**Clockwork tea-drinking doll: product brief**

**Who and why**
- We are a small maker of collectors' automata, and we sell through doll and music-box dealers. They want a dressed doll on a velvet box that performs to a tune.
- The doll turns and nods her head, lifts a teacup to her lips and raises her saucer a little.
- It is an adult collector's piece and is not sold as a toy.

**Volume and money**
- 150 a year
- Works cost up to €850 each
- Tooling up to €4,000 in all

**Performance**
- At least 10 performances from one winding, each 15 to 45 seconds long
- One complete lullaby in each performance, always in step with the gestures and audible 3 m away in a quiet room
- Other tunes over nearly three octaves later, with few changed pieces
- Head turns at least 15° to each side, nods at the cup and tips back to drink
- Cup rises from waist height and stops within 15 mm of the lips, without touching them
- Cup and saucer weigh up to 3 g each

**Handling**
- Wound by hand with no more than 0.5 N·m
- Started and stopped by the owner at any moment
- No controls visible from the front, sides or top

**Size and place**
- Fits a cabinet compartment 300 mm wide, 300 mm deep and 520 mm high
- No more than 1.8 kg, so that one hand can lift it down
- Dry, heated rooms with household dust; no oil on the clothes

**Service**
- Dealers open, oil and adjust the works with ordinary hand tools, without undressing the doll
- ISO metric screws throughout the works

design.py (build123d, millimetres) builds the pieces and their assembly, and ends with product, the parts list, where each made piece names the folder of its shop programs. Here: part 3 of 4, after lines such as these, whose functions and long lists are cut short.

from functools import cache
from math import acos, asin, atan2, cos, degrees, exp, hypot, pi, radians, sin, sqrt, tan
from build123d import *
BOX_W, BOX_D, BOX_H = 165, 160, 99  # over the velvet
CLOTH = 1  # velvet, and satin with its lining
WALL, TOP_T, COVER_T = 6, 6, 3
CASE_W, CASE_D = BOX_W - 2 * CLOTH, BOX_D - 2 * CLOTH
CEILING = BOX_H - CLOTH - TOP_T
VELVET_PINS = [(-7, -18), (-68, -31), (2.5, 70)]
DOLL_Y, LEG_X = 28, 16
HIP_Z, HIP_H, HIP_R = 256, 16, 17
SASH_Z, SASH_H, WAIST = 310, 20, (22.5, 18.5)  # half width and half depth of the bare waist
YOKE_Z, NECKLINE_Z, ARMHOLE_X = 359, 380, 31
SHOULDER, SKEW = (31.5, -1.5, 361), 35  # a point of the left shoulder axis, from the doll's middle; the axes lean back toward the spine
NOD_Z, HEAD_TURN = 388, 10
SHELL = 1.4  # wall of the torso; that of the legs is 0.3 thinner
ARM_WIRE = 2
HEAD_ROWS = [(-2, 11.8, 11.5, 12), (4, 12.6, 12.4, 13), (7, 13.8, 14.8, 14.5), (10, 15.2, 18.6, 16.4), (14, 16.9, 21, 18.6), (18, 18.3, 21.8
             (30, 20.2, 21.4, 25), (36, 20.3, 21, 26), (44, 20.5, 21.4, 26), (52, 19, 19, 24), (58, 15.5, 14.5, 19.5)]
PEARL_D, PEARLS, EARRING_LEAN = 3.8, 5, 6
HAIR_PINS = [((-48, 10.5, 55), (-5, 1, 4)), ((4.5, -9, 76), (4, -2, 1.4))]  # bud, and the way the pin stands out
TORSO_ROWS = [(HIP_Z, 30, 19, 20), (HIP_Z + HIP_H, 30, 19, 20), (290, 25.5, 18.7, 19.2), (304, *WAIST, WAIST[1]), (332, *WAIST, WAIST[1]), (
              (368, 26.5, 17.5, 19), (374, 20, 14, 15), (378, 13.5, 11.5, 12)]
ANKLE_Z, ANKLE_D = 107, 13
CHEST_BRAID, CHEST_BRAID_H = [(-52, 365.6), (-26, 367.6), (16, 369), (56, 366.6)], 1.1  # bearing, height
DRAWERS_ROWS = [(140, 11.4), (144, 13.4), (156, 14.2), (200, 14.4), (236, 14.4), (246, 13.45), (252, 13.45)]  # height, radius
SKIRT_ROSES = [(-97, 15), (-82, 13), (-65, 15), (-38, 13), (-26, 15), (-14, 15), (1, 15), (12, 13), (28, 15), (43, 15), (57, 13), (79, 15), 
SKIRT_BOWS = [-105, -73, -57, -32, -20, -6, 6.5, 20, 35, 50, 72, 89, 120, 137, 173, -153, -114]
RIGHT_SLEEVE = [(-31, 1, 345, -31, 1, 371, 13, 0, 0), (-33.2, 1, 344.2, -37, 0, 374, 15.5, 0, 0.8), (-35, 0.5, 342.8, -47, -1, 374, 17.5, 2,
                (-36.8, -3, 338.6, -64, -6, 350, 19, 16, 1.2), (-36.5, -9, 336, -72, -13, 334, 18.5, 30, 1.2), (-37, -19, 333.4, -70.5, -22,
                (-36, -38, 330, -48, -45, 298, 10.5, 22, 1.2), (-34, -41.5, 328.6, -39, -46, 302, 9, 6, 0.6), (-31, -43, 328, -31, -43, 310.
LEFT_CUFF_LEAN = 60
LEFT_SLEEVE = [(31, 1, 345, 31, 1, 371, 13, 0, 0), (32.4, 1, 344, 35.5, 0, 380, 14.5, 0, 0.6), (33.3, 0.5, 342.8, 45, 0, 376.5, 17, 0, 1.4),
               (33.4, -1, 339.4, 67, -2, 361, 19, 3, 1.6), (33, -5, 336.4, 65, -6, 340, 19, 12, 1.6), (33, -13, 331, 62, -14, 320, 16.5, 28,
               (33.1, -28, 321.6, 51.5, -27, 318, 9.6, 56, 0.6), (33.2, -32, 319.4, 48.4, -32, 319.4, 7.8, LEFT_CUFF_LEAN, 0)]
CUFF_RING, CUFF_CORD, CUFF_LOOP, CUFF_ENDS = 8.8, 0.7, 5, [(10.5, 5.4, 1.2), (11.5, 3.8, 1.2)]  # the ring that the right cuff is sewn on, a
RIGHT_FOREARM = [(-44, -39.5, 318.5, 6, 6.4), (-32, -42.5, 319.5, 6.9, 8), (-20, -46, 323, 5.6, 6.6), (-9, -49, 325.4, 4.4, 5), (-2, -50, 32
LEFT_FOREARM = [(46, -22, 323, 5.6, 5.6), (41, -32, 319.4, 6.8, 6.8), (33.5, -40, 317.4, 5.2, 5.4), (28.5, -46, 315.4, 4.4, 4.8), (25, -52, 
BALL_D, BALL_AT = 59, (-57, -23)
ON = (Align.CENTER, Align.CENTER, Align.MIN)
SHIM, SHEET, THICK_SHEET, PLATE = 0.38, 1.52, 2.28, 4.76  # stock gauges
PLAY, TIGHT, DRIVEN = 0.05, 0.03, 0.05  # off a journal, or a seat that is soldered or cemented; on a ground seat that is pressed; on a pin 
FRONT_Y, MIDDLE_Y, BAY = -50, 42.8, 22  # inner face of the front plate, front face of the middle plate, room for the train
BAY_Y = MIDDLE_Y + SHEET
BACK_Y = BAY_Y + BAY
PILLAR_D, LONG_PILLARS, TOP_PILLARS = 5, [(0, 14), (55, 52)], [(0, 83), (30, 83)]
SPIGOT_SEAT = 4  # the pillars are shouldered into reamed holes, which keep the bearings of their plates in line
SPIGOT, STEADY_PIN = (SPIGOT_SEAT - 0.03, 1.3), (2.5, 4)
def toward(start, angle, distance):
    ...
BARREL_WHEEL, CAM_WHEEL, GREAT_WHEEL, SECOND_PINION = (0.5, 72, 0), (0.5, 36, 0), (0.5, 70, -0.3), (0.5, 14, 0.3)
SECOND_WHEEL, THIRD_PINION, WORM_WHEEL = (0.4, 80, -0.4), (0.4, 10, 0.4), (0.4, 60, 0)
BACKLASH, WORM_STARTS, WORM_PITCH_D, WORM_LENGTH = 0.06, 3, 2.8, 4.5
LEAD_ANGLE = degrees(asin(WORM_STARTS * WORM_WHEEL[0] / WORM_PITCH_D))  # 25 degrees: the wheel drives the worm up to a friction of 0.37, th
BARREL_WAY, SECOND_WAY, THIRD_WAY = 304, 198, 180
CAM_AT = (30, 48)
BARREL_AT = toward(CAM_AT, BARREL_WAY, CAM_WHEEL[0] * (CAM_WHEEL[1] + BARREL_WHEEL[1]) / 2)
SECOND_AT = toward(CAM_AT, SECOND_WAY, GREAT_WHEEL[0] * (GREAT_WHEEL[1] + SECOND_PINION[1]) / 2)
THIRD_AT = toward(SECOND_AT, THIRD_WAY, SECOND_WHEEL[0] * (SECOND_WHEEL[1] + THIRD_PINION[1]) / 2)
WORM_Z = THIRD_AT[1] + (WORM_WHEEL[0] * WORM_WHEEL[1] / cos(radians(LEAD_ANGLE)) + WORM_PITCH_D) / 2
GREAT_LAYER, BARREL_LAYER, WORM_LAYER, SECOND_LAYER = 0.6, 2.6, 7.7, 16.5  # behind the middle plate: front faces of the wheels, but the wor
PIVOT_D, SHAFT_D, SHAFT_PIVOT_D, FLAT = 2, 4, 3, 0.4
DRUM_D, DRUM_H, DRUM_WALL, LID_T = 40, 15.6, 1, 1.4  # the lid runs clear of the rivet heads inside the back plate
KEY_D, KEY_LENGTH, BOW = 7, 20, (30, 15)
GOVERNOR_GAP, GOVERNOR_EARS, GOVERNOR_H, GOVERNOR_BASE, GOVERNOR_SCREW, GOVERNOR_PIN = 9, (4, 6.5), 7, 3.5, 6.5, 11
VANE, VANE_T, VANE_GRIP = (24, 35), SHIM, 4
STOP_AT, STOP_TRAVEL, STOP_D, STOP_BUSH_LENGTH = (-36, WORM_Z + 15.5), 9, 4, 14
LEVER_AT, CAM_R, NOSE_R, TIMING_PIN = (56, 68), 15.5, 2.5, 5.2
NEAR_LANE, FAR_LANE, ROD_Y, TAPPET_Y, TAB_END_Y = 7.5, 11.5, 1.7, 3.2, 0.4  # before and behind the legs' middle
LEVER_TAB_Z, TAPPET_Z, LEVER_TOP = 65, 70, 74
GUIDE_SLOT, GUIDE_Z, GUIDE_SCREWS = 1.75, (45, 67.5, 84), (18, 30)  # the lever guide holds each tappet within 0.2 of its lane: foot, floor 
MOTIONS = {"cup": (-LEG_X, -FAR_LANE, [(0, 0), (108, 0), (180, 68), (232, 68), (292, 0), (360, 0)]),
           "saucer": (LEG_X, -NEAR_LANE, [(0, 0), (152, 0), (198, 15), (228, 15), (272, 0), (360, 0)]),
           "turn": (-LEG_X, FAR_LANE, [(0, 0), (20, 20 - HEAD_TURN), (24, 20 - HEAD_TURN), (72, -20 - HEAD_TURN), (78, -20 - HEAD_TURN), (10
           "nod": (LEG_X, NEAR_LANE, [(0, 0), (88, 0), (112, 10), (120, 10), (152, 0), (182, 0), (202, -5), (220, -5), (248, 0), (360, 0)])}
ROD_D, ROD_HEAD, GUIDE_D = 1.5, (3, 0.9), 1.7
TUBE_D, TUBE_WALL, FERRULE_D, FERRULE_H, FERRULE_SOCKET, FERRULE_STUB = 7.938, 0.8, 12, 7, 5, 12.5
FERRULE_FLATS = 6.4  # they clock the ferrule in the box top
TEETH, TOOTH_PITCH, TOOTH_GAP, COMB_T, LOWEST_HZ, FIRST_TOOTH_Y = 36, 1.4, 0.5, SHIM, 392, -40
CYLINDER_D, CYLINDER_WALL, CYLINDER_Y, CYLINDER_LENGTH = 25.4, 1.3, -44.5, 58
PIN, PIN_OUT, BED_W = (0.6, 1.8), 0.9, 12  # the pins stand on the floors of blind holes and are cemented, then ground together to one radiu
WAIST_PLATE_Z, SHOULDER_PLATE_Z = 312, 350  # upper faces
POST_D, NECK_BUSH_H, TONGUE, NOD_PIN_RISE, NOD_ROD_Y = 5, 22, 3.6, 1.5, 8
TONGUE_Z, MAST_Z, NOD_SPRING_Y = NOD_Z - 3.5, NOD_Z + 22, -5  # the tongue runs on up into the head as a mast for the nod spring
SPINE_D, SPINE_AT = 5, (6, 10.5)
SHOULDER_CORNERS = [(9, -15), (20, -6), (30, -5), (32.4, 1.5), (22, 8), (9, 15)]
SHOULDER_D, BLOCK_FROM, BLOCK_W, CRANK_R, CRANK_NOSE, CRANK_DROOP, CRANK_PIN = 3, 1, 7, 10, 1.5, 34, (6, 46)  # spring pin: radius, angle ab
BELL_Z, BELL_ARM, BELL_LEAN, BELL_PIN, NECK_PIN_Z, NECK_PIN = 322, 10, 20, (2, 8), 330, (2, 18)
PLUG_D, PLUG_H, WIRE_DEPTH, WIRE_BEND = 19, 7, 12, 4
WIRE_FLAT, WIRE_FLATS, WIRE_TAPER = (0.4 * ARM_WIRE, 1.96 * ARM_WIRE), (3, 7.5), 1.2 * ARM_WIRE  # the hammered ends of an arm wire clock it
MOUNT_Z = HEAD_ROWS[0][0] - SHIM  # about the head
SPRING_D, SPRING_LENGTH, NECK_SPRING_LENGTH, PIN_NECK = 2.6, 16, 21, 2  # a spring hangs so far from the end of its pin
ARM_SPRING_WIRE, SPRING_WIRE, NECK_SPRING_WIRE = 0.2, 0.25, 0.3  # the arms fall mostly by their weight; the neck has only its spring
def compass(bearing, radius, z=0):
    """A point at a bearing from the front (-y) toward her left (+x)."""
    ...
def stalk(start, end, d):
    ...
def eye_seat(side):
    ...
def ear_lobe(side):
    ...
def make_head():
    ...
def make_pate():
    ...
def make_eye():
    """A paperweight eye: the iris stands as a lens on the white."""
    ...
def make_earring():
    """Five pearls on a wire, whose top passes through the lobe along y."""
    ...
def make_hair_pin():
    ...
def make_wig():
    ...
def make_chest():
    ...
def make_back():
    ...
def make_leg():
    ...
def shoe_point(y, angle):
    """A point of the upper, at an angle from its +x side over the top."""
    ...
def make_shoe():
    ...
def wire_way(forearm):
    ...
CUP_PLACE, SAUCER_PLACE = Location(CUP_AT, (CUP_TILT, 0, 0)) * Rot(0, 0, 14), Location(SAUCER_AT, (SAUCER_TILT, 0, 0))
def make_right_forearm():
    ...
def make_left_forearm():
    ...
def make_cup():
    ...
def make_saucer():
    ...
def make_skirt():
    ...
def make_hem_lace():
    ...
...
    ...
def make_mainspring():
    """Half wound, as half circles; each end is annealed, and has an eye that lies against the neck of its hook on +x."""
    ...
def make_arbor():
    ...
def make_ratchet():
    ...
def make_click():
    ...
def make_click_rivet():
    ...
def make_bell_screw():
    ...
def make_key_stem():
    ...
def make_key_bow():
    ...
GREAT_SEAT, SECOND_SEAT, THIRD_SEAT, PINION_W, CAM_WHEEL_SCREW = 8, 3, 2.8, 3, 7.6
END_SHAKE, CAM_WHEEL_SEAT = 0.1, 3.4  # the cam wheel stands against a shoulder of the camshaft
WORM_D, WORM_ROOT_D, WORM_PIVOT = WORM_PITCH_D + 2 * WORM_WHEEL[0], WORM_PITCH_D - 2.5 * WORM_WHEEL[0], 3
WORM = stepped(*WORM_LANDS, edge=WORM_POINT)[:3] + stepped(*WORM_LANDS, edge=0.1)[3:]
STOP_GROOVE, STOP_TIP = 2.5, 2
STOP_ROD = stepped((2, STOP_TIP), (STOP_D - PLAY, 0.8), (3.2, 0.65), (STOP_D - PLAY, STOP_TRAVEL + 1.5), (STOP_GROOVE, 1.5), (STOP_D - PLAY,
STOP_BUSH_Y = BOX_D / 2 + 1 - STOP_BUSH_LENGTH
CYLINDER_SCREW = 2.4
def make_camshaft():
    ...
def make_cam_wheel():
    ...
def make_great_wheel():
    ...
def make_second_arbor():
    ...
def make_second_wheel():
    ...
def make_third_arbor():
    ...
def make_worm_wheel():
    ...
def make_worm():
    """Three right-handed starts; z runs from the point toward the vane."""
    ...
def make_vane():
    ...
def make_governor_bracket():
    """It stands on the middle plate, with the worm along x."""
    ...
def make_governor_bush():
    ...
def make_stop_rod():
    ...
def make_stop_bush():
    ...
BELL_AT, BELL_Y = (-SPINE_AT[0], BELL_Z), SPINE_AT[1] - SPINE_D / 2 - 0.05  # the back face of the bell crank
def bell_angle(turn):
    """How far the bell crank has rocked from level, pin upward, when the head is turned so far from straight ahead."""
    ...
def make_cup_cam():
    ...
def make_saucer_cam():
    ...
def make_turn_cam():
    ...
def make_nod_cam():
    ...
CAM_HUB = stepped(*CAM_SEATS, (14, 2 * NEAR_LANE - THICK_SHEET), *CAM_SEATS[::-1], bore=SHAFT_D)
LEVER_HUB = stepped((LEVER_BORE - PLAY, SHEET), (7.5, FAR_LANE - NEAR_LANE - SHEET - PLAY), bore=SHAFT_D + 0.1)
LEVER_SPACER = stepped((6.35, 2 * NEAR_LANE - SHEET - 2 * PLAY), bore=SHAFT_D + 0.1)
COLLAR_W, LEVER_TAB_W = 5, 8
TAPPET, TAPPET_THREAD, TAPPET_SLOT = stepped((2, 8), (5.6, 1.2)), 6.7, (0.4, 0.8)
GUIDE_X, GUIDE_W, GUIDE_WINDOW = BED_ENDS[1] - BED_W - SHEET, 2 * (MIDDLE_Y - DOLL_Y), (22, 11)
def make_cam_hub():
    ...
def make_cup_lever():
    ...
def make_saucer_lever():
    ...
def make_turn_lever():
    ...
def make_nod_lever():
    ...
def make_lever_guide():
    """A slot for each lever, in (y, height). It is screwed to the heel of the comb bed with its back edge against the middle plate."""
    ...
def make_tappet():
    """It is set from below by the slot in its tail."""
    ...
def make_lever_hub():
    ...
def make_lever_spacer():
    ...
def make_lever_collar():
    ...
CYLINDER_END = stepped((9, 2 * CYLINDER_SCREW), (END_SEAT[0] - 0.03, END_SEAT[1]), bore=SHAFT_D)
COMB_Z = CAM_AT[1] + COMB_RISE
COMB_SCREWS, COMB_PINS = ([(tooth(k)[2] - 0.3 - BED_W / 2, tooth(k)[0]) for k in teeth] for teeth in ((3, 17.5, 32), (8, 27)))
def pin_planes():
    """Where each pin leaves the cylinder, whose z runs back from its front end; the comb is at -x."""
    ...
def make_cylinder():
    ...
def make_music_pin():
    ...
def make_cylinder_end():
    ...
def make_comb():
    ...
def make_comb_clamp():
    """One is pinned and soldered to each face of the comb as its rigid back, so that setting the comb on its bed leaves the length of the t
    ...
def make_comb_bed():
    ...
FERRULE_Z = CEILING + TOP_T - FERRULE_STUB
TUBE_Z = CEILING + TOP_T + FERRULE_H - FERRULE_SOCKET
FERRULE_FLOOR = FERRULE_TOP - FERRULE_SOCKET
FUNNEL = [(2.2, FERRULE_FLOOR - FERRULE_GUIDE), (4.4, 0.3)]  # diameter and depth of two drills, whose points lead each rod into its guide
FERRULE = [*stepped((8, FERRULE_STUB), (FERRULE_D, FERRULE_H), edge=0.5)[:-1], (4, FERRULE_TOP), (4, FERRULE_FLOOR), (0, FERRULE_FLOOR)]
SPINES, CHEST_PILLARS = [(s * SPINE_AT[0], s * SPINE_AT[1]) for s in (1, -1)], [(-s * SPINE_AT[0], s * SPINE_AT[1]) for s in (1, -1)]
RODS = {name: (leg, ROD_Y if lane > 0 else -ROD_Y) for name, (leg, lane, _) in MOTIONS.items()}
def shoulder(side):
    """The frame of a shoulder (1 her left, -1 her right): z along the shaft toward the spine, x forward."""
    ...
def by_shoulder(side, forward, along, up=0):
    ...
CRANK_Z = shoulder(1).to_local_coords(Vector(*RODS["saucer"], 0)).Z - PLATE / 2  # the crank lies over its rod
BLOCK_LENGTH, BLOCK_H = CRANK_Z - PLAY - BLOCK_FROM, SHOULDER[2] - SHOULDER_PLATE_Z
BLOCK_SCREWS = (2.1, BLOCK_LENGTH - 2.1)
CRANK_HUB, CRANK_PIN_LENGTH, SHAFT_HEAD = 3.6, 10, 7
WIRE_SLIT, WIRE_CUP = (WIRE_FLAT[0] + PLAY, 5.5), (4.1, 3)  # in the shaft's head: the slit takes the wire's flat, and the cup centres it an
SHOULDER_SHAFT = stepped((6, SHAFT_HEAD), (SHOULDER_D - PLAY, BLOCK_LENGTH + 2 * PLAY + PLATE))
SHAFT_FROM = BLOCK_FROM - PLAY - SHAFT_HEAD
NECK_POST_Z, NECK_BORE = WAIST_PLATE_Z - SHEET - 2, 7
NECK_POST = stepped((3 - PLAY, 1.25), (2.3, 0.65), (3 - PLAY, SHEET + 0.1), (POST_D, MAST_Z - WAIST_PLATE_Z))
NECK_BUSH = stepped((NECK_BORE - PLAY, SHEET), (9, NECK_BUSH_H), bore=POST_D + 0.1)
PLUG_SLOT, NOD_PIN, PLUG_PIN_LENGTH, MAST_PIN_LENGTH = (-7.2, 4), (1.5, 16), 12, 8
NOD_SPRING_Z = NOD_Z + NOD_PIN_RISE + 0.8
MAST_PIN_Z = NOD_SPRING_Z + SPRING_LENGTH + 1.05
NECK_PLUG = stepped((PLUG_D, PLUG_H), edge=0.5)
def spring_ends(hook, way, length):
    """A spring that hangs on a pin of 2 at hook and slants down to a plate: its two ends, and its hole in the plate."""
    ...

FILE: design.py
def arm_spring(side):
    forward, up = toward((0, 0), CRANK_PIN[1] - CRANK_DROOP, CRANK_PIN[0])
    hook = by_shoulder(side, forward, CRANK_Z + CRANK_PIN_LENGTH - PIN_NECK, up)
    fall = (hook.Z - SHOULDER_PLATE_Z - 1) / (SPRING_LENGTH + 1.05)
    return spring_ends(hook, shoulder(side).x_dir * sqrt(1 - fall ** 2) - Vector(0, 0, fall), SPRING_LENGTH)


def neck_spring():
    hook = compass(HEAD_TURN, NECK_PIN[1] / 2 - PIN_NECK, NECK_PIN_Z)
    fall = (hook.Z - WAIST_PLATE_Z - 0.9) / (NECK_SPRING_LENGTH + 1.05)
    return spring_ends(hook, compass(HEAD_TURN + 90, sqrt(1 - fall ** 2), -fall), NECK_SPRING_LENGTH)


def plan(point):
    return point.X, point.Y


# Each plate: holes that are cut, drilled and reamed
CHEST_SEATS = [(at, SPIGOT_SEAT) for at in CHEST_PILLARS]
WAIST_PLATE = ([(at, CLEAR[2.5]) for at in SPINES], [*((at, GUIDE_D) for at in RODS.values()), (plan(neck_spring()[2] + Vector(0, -1, 0)), 1)], [((0, 0), 3), *CHEST_SEATS])
SHOULDER_PLATE = ([(plan(by_shoulder(side, 0, BLOCK_FROM + s)), CLEAR[2]) for side in (1, -1) for s in BLOCK_SCREWS],
                  [*((at, GUIDE_D) for at in (RODS["cup"], RODS["saucer"], (0, NOD_ROD_Y))), *((plan(arm_spring(side)[2]), 1) for side in (1, -1))], [((0, 0), NECK_BORE), *CHEST_SEATS])


def make_ferrule():
    with BuildPart() as ferrule:
        add(turned(FERRULE))
        with GridLocations(1, 2 * ROD_Y, 1, 2):
            Hole(GUIDE_D / 2, FERRULE_FLOOR)
            for d, depth in FUNNEL:
                add(bored((0, 0, FERRULE_FLOOR), (0, 0, -1), d, depth), mode=Mode.SUBTRACT)
        with GridLocations(FERRULE_FLATS + 2, 1, 2, 1):
            Box(2, 8, FERRULE_STUB, align=ON, mode=Mode.SUBTRACT)
    return ferrule.part


def make_leg_tube():
    with BuildPart() as tube:
        with BuildSketch():
            Circle(TUBE_D / 2)
            Circle(TUBE_D / 2 - TUBE_WALL, mode=Mode.SUBTRACT)
        extrude(amount=HIP_Z + HIP_H - TUBE_Z)
    return tube.part


HIP_SINK = 4

def hip_sketch():
    with BuildSketch() as sketch:
        SlotOverall(2 * TORSO_ROWS[0][1] - 2 * SHELL - 3, 24)
        Circle(HIP_R)
        fillet([v for v in sketch.vertices() if 8 < abs(v.X) < 14], 6)
    return sketch.sketch


def make_hip_block():
    with BuildPart() as block:
        extrude(hip_sketch(), HIP_H)
        with GridLocations(2 * LEG_X, 1, 2, 1):
            Hole(8 / 2, 2 * HIP_H)
        with Locations(*[Plane((*at, 0), z_dir=(0, 0, -1)) for at in SPINES]):
            CounterBoreHole(2.7 / 2, 5.4 / 2, HIP_SINK)
        for side in (1, -1):
            add(bored((0, side * HIP_R, HIP_H / 2), (0, -side, 0), 1.8, 10), mode=Mode.SUBTRACT)
    return block.part


def make_spine_pillar():
    return pillar(SPINE_PILLAR)


def make_chest_pillar():
    with BuildPart() as part:
        add(pillar(CHEST_PILLAR))
        add(stalk((0, -SPINE_D, BELL_HOLE), (0, SPINE_D, BELL_HOLE), 2), mode=Mode.SUBTRACT)
    return part.part


def chest_outline(corners):
    """Symmetric, from the corners of its left half."""
    with BuildSketch() as sketch:
        Polygon(*corners, *((-x, y) for x, y in corners[::-1]), align=None)
        fillet(sketch.vertices(), 2)
    return sketch.sketch


def chest_plate(corners, holes):
    with BuildPart() as plate:
        with BuildSketch():
            add(chest_outline(corners))
            for at, d in holes[0] + holes[1] + holes[2]:
                with Locations(at):
                    Circle(d / 2, mode=Mode.SUBTRACT)
        extrude(amount=SHEET, dir=(0, 0, 1))
    return plate.part


def make_waist_plate():
    return chest_plate([(7.6, -14.6), (15, -10), (19.4, -3.6), (19.4, 3.6), (15, 10), (7.6, 14.6)], WAIST_PLATE)


def make_shoulder_plate():
    return chest_plate(SHOULDER_CORNERS, SHOULDER_PLATE)


def make_shoulder_block():
    """The shaft runs along y."""
    with BuildPart() as block:
        Box(BLOCK_W, BLOCK_LENGTH, BLOCK_H + BLOCK_W / 2, align=(Align.CENTER, Align.MIN, Align.MIN))
        add(stalk((0, 0, BLOCK_H), (0, BLOCK_LENGTH, BLOCK_H), SHOULDER_D), mode=Mode.SUBTRACT)
        for y in BLOCK_SCREWS:
            add(tapped((0, y, 0), (0, 0, 1), 2, 5), mode=Mode.SUBTRACT)
    return block.part


def make_shoulder_shaft():
    with BuildPart() as shaft:
        add(turned(SHOULDER_SHAFT))
        Cylinder(WIRE_CUP[0] / 2, WIRE_CUP[1], align=ON, mode=Mode.SUBTRACT)
        Box(WIRE_SLIT[0], 8, WIRE_SLIT[1], align=ON, mode=Mode.SUBTRACT)
        with Locations((-SHOULDER_D / 2, 0, SHOULDER_SHAFT[-1][1] - PLATE / 2)):
            Box(2 * FLAT, SHOULDER_D, 3.2, mode=Mode.SUBTRACT)
    return shaft.part


def crank_sketch():
    """The arm is hollowed under its back, so that only its round nose meets the rod's head."""
    with BuildSketch() as sketch:
        with BuildLine():
            CenterArc((0, 0), CRANK_HUB, 0, 360)
            CenterArc((CRANK_R, 0), CRANK_NOSE, 0, 360)
            CenterArc(toward((0, 0), *CRANK_PIN[::-1]), 2.2, 0, 360)
        make_hull()
        with Locations((0, -0.2)):
            Rectangle(2 * CRANK_R, CRANK_R, align=(Align.MIN, Align.MAX), mode=Mode.SUBTRACT)
        Circle(CRANK_HUB)
        with Locations((CRANK_R, 0)):
            Circle(CRANK_NOSE)
        fillet([v for v in sketch.vertices() if abs(v.Y + 0.2) < 0.01 and 0 < v.X < CRANK_R], 1.25)
    return sketch.sketch


def make_crank():
    with BuildPart() as crank:
        extrude(crank_sketch(), PLATE, dir=(0, 0, 1))
        Hole(SHOULDER_D / 2, 2 * PLATE)
        with Locations(toward((0, 0), *CRANK_PIN[::-1])):
            Hole(2 / 2, 2 * PLATE)
        add(stalk((0, 0, PLATE / 2), (-5, 0, PLATE / 2), 2), mode=Mode.SUBTRACT)
    return crank.part


def arm_wire_corners(side):
    """From the floor of the shaft's slit round shoulder and elbow into the forearm, from the doll's middle."""
    forearm = LEFT_FOREARM if side > 0 else RIGHT_FOREARM
    end, way = Vector(forearm[0][:3]), wire_way(forearm)
    return [by_shoulder(side, 0, SHAFT_FROM + WIRE_SLIT[1]), by_shoulder(side, 0, -18), end - way * 13, end + way * (WIRE_DEPTH - 0.5)]


def arm_wire_ends(side):
    """Both ends, from the first: z runs into the wire, and x through the thickness of the flat."""
    corners = [p - arm_wire_corners(side)[0] for p in arm_wire_corners(side)]
    crank, elbow = shoulder(side).x_dir.rotate(Axis((0, 0, 0), shoulder(side).z_dir), -side * CRANK_DROOP), corners[-2] - corners[-1]
    return Plane(corners[0], x_dir=crank, z_dir=corners[1]), Plane(corners[-1], x_dir=elbow.cross(Vector(0, 0, 1)), z_dir=elbow)


def arm_wire(side):
    corners, ends = arm_wire_corners(side), arm_wire_ends(side)
    start, finish = (end.offset(length + WIRE_TAPER - 0.3).origin for end, length in zip(ends, WIRE_FLATS))
    with BuildPart() as wire:
        add(bent_wire([start, *(p - corners[0] for p in corners[1:-1]), finish], ARM_WIRE, WIRE_BEND))
        for end, length in zip(ends, WIRE_FLATS):
            with BuildSketch(end, end.offset(length)):
                Rectangle(*WIRE_FLAT)
            with BuildSketch(end.offset(length + WIRE_TAPER)):
                Rectangle(0.8 * ARM_WIRE, 0.8 * ARM_WIRE)
            loft(ruled=True)
    return wire.part


def make_right_arm_wire():
    return arm_wire(-1)


def make_left_arm_wire():
    return arm_wire(1)


ARM_ROD = SHOULDER[2] - CRANK_R * sin(radians(CRANK_DROOP)) - CRANK_NOSE - TAPPET_Z
TURN_ROD = BELL_Z + BELL_ARM * sin(radians(bell_angle(HEAD_TURN))) - BELL_PIN[0] / 2 - TAPPET_Z
NOD_ROD = [(0, 0, 0), (0, 0, 322 - TAPPET_Z), (-LEG_X, NOD_ROD_Y - ROD_Y, 342 - TAPPET_Z), (-LEG_X, NOD_ROD_Y - ROD_Y, NOD_Z + MOUNT_Z - TAPPET_Z)]
ROD_CHAMFER = 0.4


def push_rod(length):
    return turned([(0, 0), (ROD_D / 2 - ROD_CHAMFER, 0), (ROD_D / 2, ROD_CHAMFER), (ROD_D / 2, length - ROD_HEAD[1]), (ROD_HEAD[0] / 2, length - ROD_HEAD[1]), (ROD_HEAD[0] / 2, length), (0, length)])


def make_arm_rod():
    return push_rod(ARM_ROD)


def make_turn_rod():
    return push_rod(TURN_ROD)


def make_nod_rod():
    with BuildPart() as rod:
        add(bent_wire(NOD_ROD, ROD_D, WIRE_BEND))
        ends = rod.edges().filter_by(GeomType.CIRCLE).sort_by(Axis.Z)
        chamfer([ends[0], ends[-1]], ROD_CHAMFER)
    return rod.part


def bell_sketch():
    with BuildSketch() as sketch:
        Circle(3.4)
        with Locations((-BELL_ARM / 2, 0)):
            SlotCenterToCenter(BELL_ARM, 4.4)
        with Locations(toward((0, 0), 90 - BELL_LEAN, BELL_ARM / 2)):
            SlotCenterToCenter(BELL_ARM, 2 * CRANK_NOSE, 90 - BELL_LEAN)
    return sketch.sketch


def make_bell_crank():
    with BuildPart() as bell:
        extrude(bell_sketch(), SHEET)
        Hole(3 / 2, 2 * SHEET)
        with Locations((-BELL_ARM, 0)):
            Hole(BELL_PIN[0] / 2, 2 * SHEET)
    return bell.part


def make_neck_post():
    nod = NOD_Z + NOD_PIN_RISE - NECK_POST_Z
    with BuildPart() as post:
        add(turned(NECK_POST))
        with Locations(*[(side * (TONGUE + POST_D) / 2, 0, TONGUE_Z - NECK_POST_Z) for side in (1, -1)]):
            Box(POST_D, POST_D, MAST_Z - TONGUE_Z, align=ON, mode=Mode.SUBTRACT)
        add(stalk((-POST_D, 0, nod), (POST_D, 0, nod), NOD_PIN[0] + 0.1), mode=Mode.SUBTRACT)
        for z in (NECK_PIN_Z, MAST_PIN_Z):
            add(stalk((0, -POST_D, z - NECK_POST_Z), (0, POST_D, z - NECK_POST_Z), NECK_PIN[0]), mode=Mode.SUBTRACT)
    return post.part


def make_neck_bush():
    return turned(NECK_BUSH)


def plug_slot():
    with BuildSketch() as sketch:
        with Locations((0, sum(PLUG_SLOT) / 2)):
            SlotOverall(PLUG_SLOT[1] - PLUG_SLOT[0], TONGUE + 0.3, 90)
    return sketch.sketch


def make_neck_plug():
    rise = NOD_PIN_RISE - HEAD_ROWS[0][0]
    with BuildPart() as plug:
        add(turned(NECK_PLUG))
        extrude(plug_slot(), PLUG_H, mode=Mode.SUBTRACT)
        for y in (0, NOD_SPRING_Y):
            add(stalk((-PLUG_D, y, rise), (PLUG_D, y, rise), NOD_PIN[0] - DRIVEN), mode=Mode.SUBTRACT)
    return plug.part


def make_neck_mount():
    """The nod rod slides on it as the head turns."""
    with BuildPart() as mount:
        with BuildSketch():
            Circle(PLUG_D / 2)
            add(plug_slot(), mode=Mode.SUBTRACT)
        extrude(amount=SHIM)
    return mount.part


def coil(length, wire):
    return turned([(SPRING_D / 2 - wire, 0), (SPRING_D / 2, 0), (SPRING_D / 2, length), (SPRING_D / 2 - wire, length)])


def make_return_spring():
    return coil(SPRING_LENGTH, SPRING_WIRE)


def make_arm_spring():
    return coil(SPRING_LENGTH, ARM_SPRING_WIRE)


def make_neck_spring():
    return coil(NECK_SPRING_LENGTH, NECK_SPRING_WIRE)


# ================================================================ Standard parts
def shank(d, length):
    return [(0, -length), (0.38 * d, -length), (d / 2, 0.12 * d - length)]


def make_pan_screw(d, length):
    """ISO 7045."""
    head, high = {2: (4, 1.6), 2.5: (5, 2.1), 3: (5.6, 2.4)}[d]
    with BuildPart() as screw:
        add(turned([*shank(d, length), (d / 2, 0), (head / 2, 0), (head / 2, 0.45 * high), (0.29 * head, high), (0, high)]))
        with Locations((0, 0, high)):
            for turn in (0, 90):
                Box(0.5 * head, 0.2 * d, high, rotation=(0, 0, turn), mode=Mode.SUBTRACT)
    return screw.part


def make_wood_screw(d, length):
    with BuildPart() as screw:
        add(turned([(0, -length), (0.1, -length), (d / 2, 1.2 * d - length), (d / 2, -d / 2), (d, 0), (0, 0)]))
        Box(2 * d, 0.6, 1.2, mode=Mode.SUBTRACT)
    return screw.part


def make_set_screw(d, length):
    """ISO 4026."""
    with BuildPart() as screw:
        add(turned([*shank(d, length), (d / 2, 0), (0, 0)]))
        with BuildSketch():
            RegularPolygon(0.24 * d, 6, major_radius=False)
        extrude(amount=-1.2, mode=Mode.SUBTRACT)
    return screw.part


def make_nut(d, flats, high):
    with BuildPart() as nut:
        with BuildSketch():
            RegularPolygon(flats / 2, 6, major_radius=False)
            Circle(d / 2, mode=Mode.SUBTRACT)
        extrude(amount=high)
    return nut.part


def make_velvet_pin():
    return turned([(0, -6), (0.1, -6), (0.5, -5), (0.5, 0), (1.3, 0), (1.2, 0.5), (0.7, 1), (0, 1.2)])


def make_washer():
    """ISO 7089, M8."""
    return turned([(4.2, 0), (8, 0), (8, 1.6), (4.2, 1.6)])


def make_dowel(d, length):
    """ISO 2338; also ISO 8740 and 8745, whose grooves are left out"""
    return turned(stepped((d, length), edge=0.1 * d))


def make_spring_pin(length):
    """DIN 1469: a grooved pin with a neck for the spring's hook."""
    return turned(stepped((2, length - PIN_NECK - 0.4), (1, 0.8), (2, PIN_NECK - 0.4)))


def make_clip(groove, outside):
    """DIN 6799."""
    with BuildPart() as clip:
        with BuildSketch():
            Circle(outside / 2)
            Circle(groove / 2, mode=Mode.SUBTRACT)
            Rectangle(outside, 0.85 * groove, align=(Align.MIN, Align.CENTER), mode=Mode.SUBTRACT)
        extrude(amount=0.6)
    return clip.part


def make_o_ring():
    with BuildPart() as ring:
        Torus(STOP_GROOVE / 2 + 0.5, 0.5)
    return ring.part


# ================================================================ Where things stand
DOLL = Pos(0, DOLL_Y, 0)
HEAD = DOLL * Pos(0, 0, NOD_Z) * Rot(0, 0, HEAD_TURN)
BALL = Pos(*BALL_AT, BOX_H + BALL_D / 2 - 0.2)  # it sinks into the pile
SHOE_TRIM_AT = [(-13, 90), (-22.2, 90), (-16, 38), (-16, 142)]
DRAWSTRING_AT = (309, 0.42)  # bearing, share of the lace's width
CHEST_ROSE, CHEST_BOWS = (16, 371), [(-26, 369), (-53, 366), (50, 374.5), (56, 365.5)]  # bearing, height


def tacked(seat, ground, radius, rise):
    """A piece of trim on its seat, lifted until its domed back just sinks into the points of the ground."""
    under = [seat.to_local_coords(p) for p in ground]
    return Location(seat.offset(max(p.Z - rise * (hypot(p.X, p.Y) / radius) ** 3 for p in under if hypot(p.X, p.Y) < radius) - 0.25))


def skirt_trim(bearing, radius, rise):
    ground = [(s := on_skirt(bearing + b, d)).origin + s.z_dir * 1.7 * (d == 0) for b in range(-8, 9) for d in (-0.09, -0.06, -0.03, 0, 0.03, 0.06, 0.09)]
    return DOLL * Pos(0, 0, SASH_Z) * tacked(on_skirt(bearing), ground, radius, rise)


def chest_trim(bearing, z, radius, rise):
    ground = [on_blouse(bearing + b, z + d).origin for b in range(-15, 16, 3) for d in range(-6, 7)] + [seat.offset(CHEST_BRAID_H).origin for seat in chest_braid_seats()]
    return DOLL * Pos(0, 0, YOKE_Z) * tacked(on_blouse(bearing, z), ground, radius, rise)


def shoe_trim(x):
    """Places of the rose and of the three bows on a shoe."""
    def seat(y, angle):
        across = shoe_point(y, angle - 3) - shoe_point(y, angle + 3)
        out = across.cross(shoe_point(y + 0.5, angle) - shoe_point(y - 0.5, angle)).normalized()
        return DOLL * Pos(x, 0, BOX_H) * Location(Plane(shoe_point(y, angle) - out * 0.5, x_dir=Vector(0, 0, 1).cross(out), z_dir=out))
    return [seat(*at) for at in SHOE_TRIM_AT]


def on_cuff(bearing, share):
    at, along = right_cuff_point(bearing, share), right_cuff_point(bearing, 1) - right_cuff_point(bearing, 0)
    seat = Plane(at, x_dir=along, z_dir=(right_cuff_point(bearing + 15, share) - right_cuff_point(bearing - 15, share)).cross(along))
    return RIGHT_CUFF * tacked(seat, [right_cuff_point(bearing + b, share) + seat.z_dir * CLOTH for b in range(-15, 16)], CUFF_LOOP / 2, 0)


RIGHT_CUFF = DOLL * Pos(sleeve_middle(RIGHT_SLEEVE[-1]))
LEFT_CUFF = DOLL * Pos(sleeve_middle(LEFT_SLEEVE[-1])) * Rot(180 - LEFT_CUFF_LEAN, 0, 0)


def on_stem(end):
    return BALL * Location(Plane(end, z_dir=Vector(end) - POSY))


def forward(at, y, turn=0):
    """A piece drawn in (x, height), with z toward the front; turn is anticlockwise from the front."""
    return Pos(at[0], y, at[1]) * Rot(90, 0, 0) * Rot(0, 0, turn)


def backward(at, y, turn=0):
    return Pos(at[0], y, at[1]) * Rot(-90, 0, 0) * Rot(0, 0, -turn)


def along(start, way):
    return Location(Plane(start, z_dir=way))


def in_mesh(driver, way, driven):
    """The turn of a wheel that lies this way from one whose first tooth is on +x."""
    return way + 180 + (180 + way * driver[1]) / driven[1]


def on_flat(at, y, length, radius=SHAFT_D / 2 - FLAT):
    """A set screw whose tip bears on the +x side of a shaft."""
    return along((at[0] + radius + length, y, at[1]), (1, 0, 0))


def crank_middle(side):
    return DOLL * Location(shoulder(side).offset(CRANK_Z + PLATE / 2)) * Rot(90 - 90 * side, 0, 0) * Rot(0, 0, -CRANK_DROOP)


def shoulder_block_place(side):
    return DOLL * Location(Plane(by_shoulder(side, 0, BLOCK_FROM, -BLOCK_H), x_dir=shoulder(side).z_dir.cross(Vector(0, 0, 1)), z_dir=(0, 0, 1)))


def spring_place(ends):
    return DOLL * along(ends[0], ends[1] - ends[0])


def lane_y(name):
    return DOLL_Y + MOTIONS[name][1]


def tappet_place(name, z):
    return DOLL * Pos(MOTIONS[name][0], TAPPET_Y * RODS[name][1] / ROD_Y, z)


def lever_hub_place(name):
    return backward(LEVER_AT, lane_y(name) - SHEET / 2) if MOTIONS[name][1] > 0 else forward(LEVER_AT, lane_y(name) + SHEET / 2)


def at_y(at, y):
    return [at[0], y, at[1]]


def on_doll(point):
    return list(Vector(point) + Vector(0, DOLL_Y, 0))


SIDES, FLIP = (-1, 1), Rot(180, 0, 0)  # her right, then her left
REAR_Y, COIL_Y = BACK_Y + SHEET, BAY_Y + HOOK_Z
CLICK_Y = REAR_Y + PLAY + THICK_SHEET / 2
KEY_PLACE = backward(BARREL_AT, BAY_Y + ARBOR_END - KEY_STUD)
BARREL_TURN = in_mesh(CAM_WHEEL, BARREL_WAY, BARREL_WHEEL) % (360 / BARREL_WHEEL[1])
WORM_WHEEL_TURN = 90 + degrees(SHEET * sin(radians(LEAD_ANGLE)) / WORM_WHEEL[0] / WORM_WHEEL[1])
WORM_PLACE = Location(Plane((THIRD_AT[0] + GOVERNOR_GAP + WORM_PIVOT, BAY_Y + WORM_LAYER, WORM_Z), x_dir=(0, 0, -1), z_dir=(-1, 0, 0))) * Rot(0, 0, -360 / WORM_STARTS)
STOP_PLACE = backward(STOP_AT, STOP_BUSH_Y - STOP_ROD[7][1])
COLLAR_Y = DOLL_Y - FAR_LANE + SHEET / 2 - LEVER_HUB[-1][1] - 2 * PLAY
NECK = DOLL * Rot(0, 0, HEAD_TURN)
BELL_PLACE = forward(BELL_AT, DOLL_Y + BELL_Y, -bell_angle(HEAD_TURN))
CLICK_SPRING = [(CLICK_HOOK[0], CLICK_Y + 0.25, CLICK_HOOK[1]), (CLICK_ANCHOR[0] + 1, CLICK_Y + 0.25, CLICK_HOOK[1])]

if __name__ == "__main__":
    side_wall, screw_block, short_pillar, long_pillar, cylinder_end, lever_hub = make_side_wall(), make_screw_block(), make_short_pillar(), make_long_pillar(), make_cylinder_end(), make_lever_hub()
    ferrule, leg_tube, spine_pillar, chest_pillar, arm_rod, return_spring = make_ferrule(), make_leg_tube(), make_spine_pillar(), make_chest_pillar(), make_arm_rod(), make_return_spring()
    shoulder_block, shoulder_shaft, crank, light_spring, velvet_pin, box_cheek = make_shoulder_block(), make_shoulder_shaft(), make_crank(), make_arm_spring(), make_velvet_pin(), make_box_cheek()
    motor_nut, click_rivet, comb_clamp, comb_screw, steady_pin = make_motor_nut(), make_click_rivet(), make_comb_clamp(), make_pan_screw(2.5, 10), make_dowel(*STEADY_PIN)
    leg, shoe, drawers_leg, drawers_frill, eye, earring, hair_pin = make_leg(), make_shoe(), make_drawers_leg(), make_drawers_frill(), make_eye(), make_earring(), make_hair_pin()
    rose, small_rose, bow, small_bow, leaf, berry, bud = make_rose(), make_small_rose(), make_bow(), make_small_bow(), make_leaf(), make_berry(), make_bud()
    screw, governor_screw, hip_screw, block_screw = make_pan_screw(2.5, 6), make_pan_screw(2.5, 5), make_pan_screw(2.5, 16), make_pan_screw(2, 5)
    motor_screw, wood_screw, set_screw, crank_screw = make_pan_screw(3, 6), make_wood_screw(2.5, 12), make_set_screw(2.5, 3), make_set_screw(2, 3)
    tappet, lock_nut, leg_nut, washer, music_pin, spring_pin = make_tappet(), make_nut(2, 4, 1.6), make_nut(8, 13, 4), make_washer(), make_music_pin(), make_spring_pin(CRANK_PIN_LENGTH)
    trim = {"Rose": [skirt_trim(b, 7.5, 2.2) for b, d in SKIRT_ROSES if d == 15], "Small rose": [skirt_trim(b, 6.5, 1.9) for b, d in SKIRT_ROSES if d == 13], "Bow": [skirt_trim(b, 9, 0.3) for b in SKIRT_BOWS],
            "Chest rose": [chest_trim(*CHEST_ROSE, 7.5, 2.2)], "Chest bow": [chest_trim(*CHEST_BOWS[0], 7, 0.2) * Rot(0, 0, 180)],
            "Small chest bow": [chest_trim(b, z, 5, 0.2) * Rot(0, 0, 110) for b, z in CHEST_BOWS[1:]], "Shoe rose": [shoe_trim(side * LEG_X)[0] for side in SIDES],
            "Shoe bow": [place for side in SIDES for place in shoe_trim(side * LEG_X)[1:]], "Hair pin": [HEAD * along(*place) for place in HAIR_PINS]}

    assembly = Compound(children=[
        # Box
        Pos(0, 0, CEILING) * make_box_top(),  # Box top-1
        Rot(0, 0, 180) * forward((0, CLOTH), CASE_D / 2) * make_front_wall(),  # Front wall-1
        forward((0, CLOTH), CASE_D / 2) * make_back_wall(),  # Back wall-1
        *[Rot(0, 0, -90 * side) * forward((0, CLOTH), CASE_W / 2) * side_wall for side in SIDES],  # Side wall
        *[Pos(*at, CLOTH + COVER_T) * screw_block for at in BLOCKS],  # Screw block
        Pos(0, 0, CLOTH + COVER_T) * FLIP * make_bottom_cover(),  # Bottom cover-1
        *[Pos(*at, CLOTH) * FLIP * wood_screw for at in BLOCKS],  # Cover screw
        Pos() * make_velvet(),  # Velvet-1
        *[Pos(*at, BOX_H) * velvet_pin for at in VELVET_PINS],  # Velvet pin
        *[Pos(side * (CASE_W - CHEEK[0]) / 2, (CASE_D + CHEEK[1]) / 2, CHEEK_Z) * box_cheek for side in SIDES],  # Box cheek
        Pos(0, (BOX_D + CHEEK[1] - CLOTH) / 2, CHEEK_Z + CHEEK[2]) * make_box_hood(),  # Box hood-1
        # Motor frame
        forward((0, 0), FRONT_Y) * make_front_plate(),  # Front plate-1
        forward((0, 0), BAY_Y) * make_middle_plate(),  # Middle plate-1
        forward((0, 0), REAR_Y) * make_back_plate(),  # Back plate-1
        *[backward(at, FRONT_Y - SPIGOT[1]) * long_pillar for at in LONG_PILLARS],  # Long pillar
        *[backward(at, BAY_Y - SPIGOT[1]) * short_pillar for at in LONG_PILLARS + TOP_PILLARS],  # Short pillar
        backward(LEVER_AT, FRONT_Y) * make_pivot_rod(),  # Pivot rod-1
        *[forward(at, FRONT_Y - SHEET) * screw for at in [*LONG_PILLARS, LEVER_AT, *BED_SCREWS[0]]],  # Front plate screw
        *[forward(at, MIDDLE_Y) * screw for at in TOP_PILLARS],  # Pillar screw
        *[backward(at, BAY_Y) * screw for at in [LEVER_AT, *BED_SCREWS[1]]],  # Middle plate screw
        *[backward(at, REAR_Y) * screw for at in LONG_PILLARS + TOP_PILLARS],  # Back plate screw
        *[Pos(*at, CEILING + TOP_T - NUT_H) * motor_nut for at in MOTOR_SCREWS],  # Motor nut
        *[Pos(*at, CEILING - SHEET) * FLIP * motor_screw for at in MOTOR_SCREWS],  # Motor screw
        # Barrel and winding
        backward(BARREL_AT, BAY_Y) * make_barrel(),  # Barrel-1
        backward(BARREL_AT, BAY_Y + LID_Z) * make_barrel_lid(),  # Barrel lid-1
        backward(BARREL_AT, BAY_Y + BARREL_LAYER, BARREL_TURN) * make_barrel_wheel(),  # Barrel wheel-1
        backward(BARREL_AT, BAY_Y + COIL_Z) * make_mainspring(),  # Mainspring-1
        backward(BARREL_AT, MIDDLE_Y) * make_arbor(),  # Arbor-1
        backward(BARREL_AT, BAY_Y) * along((DRUM_D / 2 + PEENED[1], 0, HOOK_Z), (-1, 0, 0)) * make_barrel_hook(),  # Barrel hook-1
        backward(BARREL_AT, BAY_Y) * along((ARBOR_SEAT - ARBOR_HOOK_DEPTH, 0, HOOK_Z), (1, 0, 0)) * make_arbor_hook(),  # Arbor hook-1
        forward(BARREL_AT, BAY_Y + ARBOR_END) * make_ratchet(),  # Ratchet-1
        KEY_PLACE * make_key_stem(),  # Key stem-1
        KEY_PLACE * Pos(0, SHEET / 2, KEY_STEM[-1][1] - BOW_GRIP + BOW[1] / 2) * Rot(90, 0, 0) * make_key_bow(),  # Key bow-1
        forward(CLICK_PIVOT, CLICK_Y + THICK_SHEET / 2) * make_click(),  # Click-1
        *[backward(at, BACK_Y - PEENED[1]) * click_rivet for at in (CLICK_PIVOT, KEEPER_AT)],  # Click rivet
        backward(CLICK_ANCHOR, BACK_Y - 1) * make_spring_pin(6),  # Click spring pin-1
        along(CLICK_SPRING[0], (-1, 0, 0)) * return_spring,  # Return spring-1
        # Train, governor and stop
        backward(CAM_AT, FRONT_Y - SHEET) * make_camshaft(),  # Camshaft-1
        backward(CAM_AT, BAY_Y + GREAT_LAYER) * make_cam_wheel(),  # Cam wheel-1
        backward(CAM_AT, BAY_Y + GREAT_LAYER) * make_great_wheel(),  # Great wheel-1

        on_flat(CAM_AT, BAY_Y + CAM_WHEEL_SCREW, 3, CAM_WHEEL_SEAT / 2 - FLAT) * set_screw,  # Set screw-1
        backward(SECOND_AT, MIDDLE_Y, in_mesh(GREAT_WHEEL, SECOND_WAY, SECOND_PINION)) * make_second_arbor(),  # Second arbor-1
        backward(SECOND_AT, BAY_Y + SECOND_LAYER) * make_second_wheel(),  # Second wheel-1
        backward(THIRD_AT, MIDDLE_Y, in_mesh(SECOND_WHEEL, THIRD_WAY, THIRD_PINION)) * make_third_arbor(),  # Third arbor-1
        backward(THIRD_AT, BAY_Y + WORM_LAYER - SHEET / 2, WORM_WHEEL_TURN) * make_worm_wheel(),  # Worm wheel-1
        backward((THIRD_AT[0], WORM_Z), BAY_Y) * make_governor_bracket(),  # Governor bracket-1
        *[forward(at, MIDDLE_Y) * governor_screw for at in GOVERNOR_SCREWS],  # Governor screw
        *[backward(at, MIDDLE_Y) * steady_pin for at in GOVERNOR_PINS],  # Governor pin
        WORM_PLACE * Pos(0, 0, WORM_PIVOT + 2 * GOVERNOR_GAP) * make_governor_bush(),  # Governor bush-1
        WORM_PLACE * make_worm(),  # Worm-1
        WORM_PLACE * Pos(0, 0, -6) * FLIP * make_set_screw(2.5, 6),  # End screw-1
        WORM_PLACE * Pos(0, 0, WORM_PIVOT - GOVERNOR_EARS[1]) * FLIP * make_nut(2.5, 5, 2),  # End nut-1
        WORM_PLACE * Pos(-VANE_T / 2, 0, WORM[-1][1] - VANE_GRIP + VANE[0] / 2) * Rot(0, 90, 0) * make_vane(),  # Vane-1
        backward(STOP_AT, STOP_BUSH_Y) * make_stop_bush(),  # Stop bush-1
        STOP_PLACE * make_stop_rod(),  # Stop rod-1
        backward(STOP_AT, STOP_BUSH_Y - 0.6) * make_clip(3.2, 7),  # Stop clip-1
        STOP_PLACE * Pos(0, 0, (STOP_ROD[9][1] + STOP_ROD[11][1]) / 2) * make_o_ring(),  # Stop ring-1
        # Cams and levers
        backward(CAM_AT, DOLL_Y - CAM_HUB[-1][1] / 2) * make_cam_hub(),  # Cam hub-1
        on_flat(CAM_AT, DOLL_Y, 5) * make_set_screw(3, 5),  # Hub screw-1
        forward(CAM_AT, lane_y("cup") + THICK_SHEET / 2) * make_cup_cam(),  # Cup cam-1
        forward(CAM_AT, lane_y("saucer") + THICK_SHEET / 2) * make_saucer_cam(),  # Saucer cam-1
        forward(CAM_AT, lane_y("turn") + THICK_SHEET / 2) * make_turn_cam(),  # Turn cam-1
        forward(CAM_AT, lane_y("nod") + THICK_SHEET / 2) * make_nod_cam(),  # Nod cam-1
        backward((CAM_AT[0] - TIMING_PIN, CAM_AT[1]), DOLL_Y - 12) * make_dowel(2, 24),  # Timing pin-1
        forward(LEVER_AT, lane_y("cup") + SHEET / 2) * make_cup_lever(),  # Cup lever-1
        forward(LEVER_AT, lane_y("saucer") + SHEET / 2) * make_saucer_lever(),  # Saucer lever-1
        forward(LEVER_AT, lane_y("turn") + SHEET / 2) * make_turn_lever(),  # Turn lever-1
        forward(LEVER_AT, lane_y("nod") + SHEET / 2) * make_nod_lever(),  # Nod lever-1
        *[lever_hub_place(name) * lever_hub for name in MOTIONS],  # Lever hub
        *[tappet_place(name, TAPPET_Z - TAPPET[-1][1]) * tappet for name in MOTIONS],  # Tappet
        *[tappet_place(name, LEVER_TAB_Z - 1.6) * lock_nut for name in MOTIONS],  # Lock nut
        backward(LEVER_AT, DOLL_Y - LEVER_SPACER[-1][1] / 2) * make_lever_spacer(),  # Lever spacer-1
        forward(LEVER_AT, COLLAR_Y) * make_lever_collar(),  # Lever collar-1
        on_flat(LEVER_AT, COLLAR_Y - COLLAR_W / 2, 3, SHAFT_D / 2) * set_screw,  # Set screw-2
        Location(Plane.YZ.offset(GUIDE_X)) * make_lever_guide(),  # Lever guide-1
        *[along((GUIDE_X, y, BED_TOP - PLATE / 2), (-1, 0, 0)) * screw for y in GUIDE_SCREWS],  # Guide screw
        # Music
        backward(CAM_AT, CYLINDER_Y) * make_cylinder(),  # Cylinder-1
        *[backward(CAM_AT, y) * cylinder_end for y in (CYLINDER_Y - 2 * CYLINDER_SCREW, CYLINDER_Y + CYLINDER_LENGTH - CYLINDER_END[-1][1])],  # Cylinder end
        on_flat(CAM_AT, CYLINDER_Y - CYLINDER_SCREW, 3) * set_screw,  # Set screw-3
        *[backward(CAM_AT, CYLINDER_Y) * Location(seat.offset(PIN_OUT - PIN[1])) * music_pin for seat in pin_planes()],  # Music pin
        Pos(0, 0, BED_TOP - PLATE) * make_comb_bed(),  # Comb bed-1
        Pos(0, 0, COMB_Z) * make_comb(),  # Comb-1
        *[Pos(0, 0, z) * comb_clamp for z in (COMB_Z + COMB_T, BED_TOP)],  # Comb clamp
        *[Pos(*at, COMB_Z + (COMB_T - STEADY_PIN[1]) / 2) * steady_pin for at in COMB_PINS],  # Comb pin
        *[Pos(*at, COMB_Z + COMB_T + THICK_SHEET) * comb_screw for at in COMB_SCREWS],  # Comb screw
        # Frame of the figure
        *[DOLL * Pos(side * LEG_X, 0, FERRULE_Z) * ferrule for side in SIDES],  # Ferrule
        *[DOLL * Pos(side * LEG_X, 0, CEILING - 1.6) * washer for side in SIDES],  # Leg washer
        *[DOLL * Pos(side * LEG_X, 0, CEILING - 1.6 - 4) * leg_nut for side in SIDES],  # Leg nut
        *[DOLL * Pos(side * LEG_X, 0, TUBE_Z) * leg_tube for side in SIDES],  # Leg tube
        DOLL * Pos(0, 0, HIP_Z) * make_hip_block(),  # Hip block-1
        *[DOLL * Pos(*at, HIP_Z + HIP_H) * spine_pillar for at in SPINES],  # Spine pillar
        *[DOLL * Pos(*at, HIP_Z + HIP_SINK) * FLIP * hip_screw for at in SPINES],  # Hip screw
        DOLL * Pos(0, 0, WAIST_PLATE_Z - SHEET) * make_waist_plate(),  # Waist plate-1
        *[DOLL * Pos(*at, WAIST_PLATE_Z) * screw for at in SPINES],  # Waist screw
        *[DOLL * Pos(*at, WAIST_PLATE_Z - SPIGOT[1]) * chest_pillar for at in CHEST_PILLARS],  # Chest pillar
        *[DOLL * Pos(*at, WAIST_PLATE_Z - SHEET) * FLIP * screw for at in CHEST_PILLARS],  # Chest screw
        DOLL * Pos(0, 0, SHOULDER_PLATE_Z - SHEET) * make_shoulder_plate(),  # Shoulder plate-1
        *[DOLL * Pos(*at, SHOULDER_PLATE_Z) * screw for at in CHEST_PILLARS],  # Shoulder screw
        *[DOLL * Pos(*RODS[name], TAPPET_Z) * arm_rod for name in ("cup", "saucer")],  # Arm rod
        DOLL * Pos(*RODS["turn"], TAPPET_Z) * make_turn_rod(),  # Turn rod-1
        DOLL * Pos(*RODS["nod"], TAPPET_Z) * make_nod_rod(),  # Nod rod-1
        # Shoulders and arms
        *[shoulder_block_place(side) * shoulder_block for side in SIDES],  # Shoulder block
        *[shoulder_block_place(side) * Pos(0, y, -SHEET) * FLIP * block_screw for side in SIDES for y in BLOCK_SCREWS],  # Block screw
        *[DOLL * Location(shoulder(side).offset(SHAFT_FROM)) * Rot(0, 0, -side * CRANK_DROOP) * shoulder_shaft for side in SIDES],  # Shoulder shaft
        *[crank_middle(side) * Pos(0, 0, -PLATE / 2) * crank for side in SIDES],  # Crank
        *[crank_middle(side) * along((FLAT - SHOULDER_D / 2 - 3, 0, 0), (-1, 0, 0)) * crank_screw for side in SIDES],  # Crank screw
        *[crank_middle(side) * along((*toward((0, 0), *CRANK_PIN[::-1]), -side * PLATE / 2), (0, 0, side)) * spring_pin for side in SIDES],  # Crank pin
        *[spring_place(arm_spring(side)) * light_spring for side in SIDES],  # Arm spring
        DOLL * Pos(arm_wire_corners(-1)[0]) * make_right_arm_wire(),  # Right arm wire-1
        DOLL * Pos(arm_wire_corners(1)[0]) * make_left_arm_wire(),  # Left arm wire-1
        DOLL * Pos(RIGHT_FOREARM[0][:3]) * make_right_forearm(),  # Right forearm-1
        DOLL * Pos(LEFT_FOREARM[0][:3]) * make_left_forearm(),  # Left forearm-1
        DOLL * CUP_PLACE * make_cup(),  # Cup-1
        DOLL * SAUCER_PLACE * make_saucer(),  # Saucer-1
        # Neck and head
        BELL_PLACE * make_bell_crank(),  # Bell crank-1
        BELL_PLACE * Pos(-BELL_ARM, 0, 0) * make_dowel(*BELL_PIN),  # Bell pin-1
        forward(BELL_AT, DOLL_Y + BELL_Y + PLAY + BELL_STUD) * make_bell_screw(),  # Bell screw-1
        DOLL * Pos(0, 0, SHOULDER_PLATE_Z - SHEET) * make_neck_bush(),  # Neck bush-1
        NECK * Pos(0, 0, NECK_POST_Z) * make_neck_post(),  # Neck post-1
        NECK * Pos(0, 0, NECK_POST_Z + NECK_POST[3][1]) * make_clip(2.3, 6),  # Neck clip-1
        NECK * forward((0, NECK_PIN_Z), NECK_PIN[1] / 2) * make_spring_pin(NECK_PIN[1]),  # Neck pin-1
        spring_place(neck_spring()) * make_neck_spring(),  # Neck spring-1
        HEAD * Pos(0, 0, HEAD_ROWS[0][0]) * make_neck_plug(),  # Neck plug-1
        HEAD * Pos(0, 0, MOUNT_Z) * make_neck_mount(),  # Neck mount-1
        HEAD * along((-NOD_PIN[1] / 2, 0, NOD_PIN_RISE), (1, 0, 0)) * make_dowel(*NOD_PIN),  # Nod pin-1
        HEAD * along((-PLUG_PIN_LENGTH / 2, NOD_SPRING_Y, NOD_PIN_RISE), (1, 0, 0)) * make_dowel(NOD_PIN[0], PLUG_PIN_LENGTH),  # Plug pin-1
        NECK * forward((0, MAST_PIN_Z), NOD_SPRING_Y - PIN_NECK + MAST_PIN_LENGTH) * make_spring_pin(MAST_PIN_LENGTH),  # Mast pin-1
        NECK * Pos(0, NOD_SPRING_Y, NOD_SPRING_Z) * return_spring,  # Return spring-2
        HEAD * make_head(),  # Head-1
        *[HEAD * Location(eye_seat(side)) * eye for side in SIDES],  # Eye
        HEAD * Pos(0, 2.5, HEAD_ROWS[-1][0]) * make_pate(),  # Pate-1
        HEAD * make_wig(),  # Wig-1
        *[place * hair_pin for place in trim["Hair pin"]],  # Hair pin
        *[HEAD * Pos(ear_lobe(side)) * Rot(0, side * EARRING_LEAN, 0) * earring for side in SIDES],  # Earring
        # Body
        *[DOLL * Pos(side * LEG_X, 0, BOX_H) * shoe for side in SIDES],  # Shoe
        *[DOLL * Pos(side * LEG_X, 0, ANKLE_Z) * leg for side in SIDES],  # Leg
        DOLL * Pos(0, 0, HIP_Z) * make_chest(),  # Chest-1
        DOLL * Pos(0, 0, HIP_Z) * make_back(),  # Back-1
        *[DOLL * along((0, side * TORSO_ROWS[0][3 if side > 0 else 2], HIP_Z + HIP_H / 2), (0, side, 0)) * wood_screw for side in SIDES],  # Torso screw
        # Costume
        *[DOLL * Pos(side * LEG_X, 0, DRAWERS_ROWS[0][0]) * drawers_leg for side in SIDES],  # Drawers leg
        *[DOLL * Pos(side * LEG_X, 0, DRAWERS_ROWS[0][0]) * FLIP * drawers_frill for side in SIDES],  # Drawers frill
        DOLL * Pos(0, 0, SASH_Z) * make_skirt(),  # Skirt-1
        DOLL * Pos(0, 0, SASH_Z) * make_hem_lace(),  # Hem lace-1
        DOLL * Pos(0, 0, SASH_Z) * make_trim_braid(),  # Trim braid-1
        DOLL * Pos(0, 0, SASH_Z) * make_sash(),  # Sash-1
        DOLL * Pos(0, 0, YOKE_Z) * make_blouse(),  # Blouse-1
        DOLL * Pos(0, 0, YOKE_Z) * make_chest_braid(),  # Chest braid-1
        DOLL * Pos(0, 0, NECKLINE_Z) * make_collar(),  # Collar-1
        DOLL * Pos(sleeve_middle(RIGHT_SLEEVE[0])) * make_right_sleeve(),  # Right sleeve-1
        DOLL * Pos(sleeve_middle(LEFT_SLEEVE[0])) * make_left_sleeve(),  # Left sleeve-1
        RIGHT_CUFF * make_right_cuff(),  # Right cuff-1
        on_cuff(*DRAWSTRING_AT) * make_drawstring(),  # Drawstring-1
        LEFT_CUFF * make_left_cuff(),  # Left cuff-1
        *[place * rose for place in trim["Rose"]],  # Rose
        *[place * small_rose for place in trim["Small rose"]],  # Small rose
        *[place * bow for place in trim["Bow"]],  # Bow
        *[place * rose for place in trim["Chest rose"]],  # Chest rose
        *[place * bow for place in trim["Chest bow"]],  # Chest bow
        *[place * small_bow for place in trim["Small chest bow"]],  # Small chest bow
        *[place * small_rose for place in trim["Shoe rose"]],  # Shoe rose
        *[place * small_bow for place in trim["Shoe bow"]],  # Shoe bow
        # Ornament
        BALL * make_ball(),  # Ball-1
        BALL * make_posy(),  # Posy-1
        *[BALL * Rot(0, 0, b) * leaf for b in LEAVES],  # Leaf
        *[on_stem(end) * berry for end in BERRIES],  # Berry
        *[on_stem(end) * bud for end in BUDS],  # Bud
        Pos(RIBBON[0][:3]) * make_front_ribbon(),  # Front ribbon-1
        Pos(RIBBON[0][:3]) * make_back_ribbon(),  # Back ribbon-1
    ])

    def copies(name, count, first=1):
        return [f"{name}-{k}" for k in range(first, first + count)]

    def made(material, finish, *names):
        return {name: {"folder": name.lower().replace(" ", "_"), "material": material, "finish": finish} for name in names}

    def sold(what, material, finish, grams, *names):
        return {name: {"bought": what, "material": material, "finish": finish, "grams": grams} for name in names}

    def standard(size, *names):
        return {name: {"bought": size} for name in names}

    def thread(d, pitch, start, end, male=False):
        return {"male": male, "d": d, "pitch": pitch, "from": list(start), "to": list(end)}

    FLESH, CREAM, GREY_LACE, PINK, YELLOW, RIBBON_PINK = "#e0bdb5 paint", "#d9c8a5 fabric", "#5e5d63 fabric", "#d896a8 fabric", "#c9b25a fabric", "#b8606e fabric"
    pieces = {
        **made("spruce", "spruce", "Front wall", "Back wall", "Side wall"),
        **made("spruce", "#7d1420 paint", "Box cheek", "Box hood"),
        **made("plywood", "plywood", "Box top", "Bottom cover"),
        **made("beech", "beech", "Screw block", "Hip block", "Neck plug"),
        **made("cork", "cork", "Pate"),
        **made("brass C260", "brass", "Front plate", "Middle plate", "Back plate", "Barrel wheel", "Great wheel", "Second wheel", "Worm wheel", "Neck mount", "Key bow", "Lever guide", "Waist plate", "Shoulder plate",
               "Bell crank", "Leg tube", "Comb bed", "Click rivet"),
        **made("brass C360", "brass", "Long pillar", "Short pillar", "Barrel", "Barrel lid", "Motor nut", "Cam wheel", "Governor bracket", "Governor bush", "Stop bush", "Stop rod", "Cam hub", "Cup cam", "Saucer cam",
               "Turn cam", "Nod cam", "Lever hub", "Lever spacer", "Lever collar", "Cylinder", "Cylinder end", "Comb clamp", "Ferrule", "Spine pillar", "Chest pillar", "Shoulder block", "Crank", "Neck bush", "Neck post"),
        **made("free-cutting steel 11SMnPb30", "steel", "Pivot rod", "Bell screw", "Camshaft", "Shoulder shaft", "Tappet"),
        **made("free-cutting steel 11SMnPb30", "brass", "Key stem"),
        **made("steel C45", "steel", "Arbor", "Ratchet", "Click", "Second arbor", "Third arbor", "Worm"),
        **made("steel DC01", "steel", "Cup lever", "Saucer lever", "Turn lever", "Nod lever"),
        **made("mild steel S235", "steel", "Arm rod", "Turn rod", "Nod rod", "Right arm wire", "Left arm wire", "Barrel hook", "Arbor hook"),
        **made("spring steel", "steel", "Comb", "Music pin", "Return spring", "Arm spring", "Neck spring"),
        **made("aluminium 5052-H32", "aluminium", "Vane"),
        **made("PA12", FLESH, "Leg", "Chest", "Back"),
        **made("PA12", "#2a2624 paint", "Shoe"),
        **made("fabric", "#7d1420 fabric", "Velvet"),
        **made("fabric", "#4f7396 fabric", "Skirt"),
        **made("fabric", "#7d2530 fabric", "Sash"),
        **made("fabric", CREAM, "Blouse", "Right sleeve", "Left sleeve"),
        **made("fabric", "#d9b3ac fabric", "Drawers leg"),
        **sold("hole-end clock mainspring 12 x 0.3 x 1200", "spring steel", "blackened steel", 34, "Mainspring"),
        **sold("bisque doll's head 60 mm, open crown, pierced ears", "porcelain", FLESH, 46, "Head"),
        **sold("bisque doll's right forearm with hand 68 mm", "porcelain", FLESH, 17, "Right forearm"),
        **sold("bisque doll's left forearm with hand 58 mm", "porcelain", FLESH, 12, "Left forearm"),
        **sold("doll's china teacup 16 mm", "porcelain", "#eee8dc paint", 1.7, "Cup"),
        **sold("doll's china saucer 27 mm", "porcelain", "#eee8dc paint", 1.4, "Saucer"),
        **sold("mohair doll's wig with fringe and ringlets, size 5", "fabric", "#96703f fabric", 22, "Wig"),
        **sold("oval glass doll's eye 11 mm", "glass", "#2c4048 paint", 0.3, "Eye"),
        **sold("doll's pearl drop earring", "glass", "#eee8dc paint", 0.4, "Earring"),
        **sold("hair pin with a bud 26 mm", "mild steel S235", "#dc9f80 paint", 0.1, "Hair pin"),
        **sold("scalloped lace edging 13 mm", "fabric", GREY_LACE, 3, "Hem lace"),
        **sold("gathered lace edging 8 mm", "fabric", GREY_LACE, 0.3, "Collar", "Right cuff", "Left cuff"),
        **sold("gathered lace edging 14 mm", "fabric", "#d9b3ac fabric", 0.4, "Drawers frill"),
        **sold("rococo braid 3 mm", "fabric", YELLOW, 1.5, "Trim braid"), **sold("rococo braid 3 mm, 60 long", "fabric", YELLOW, 0.1, "Chest braid"),
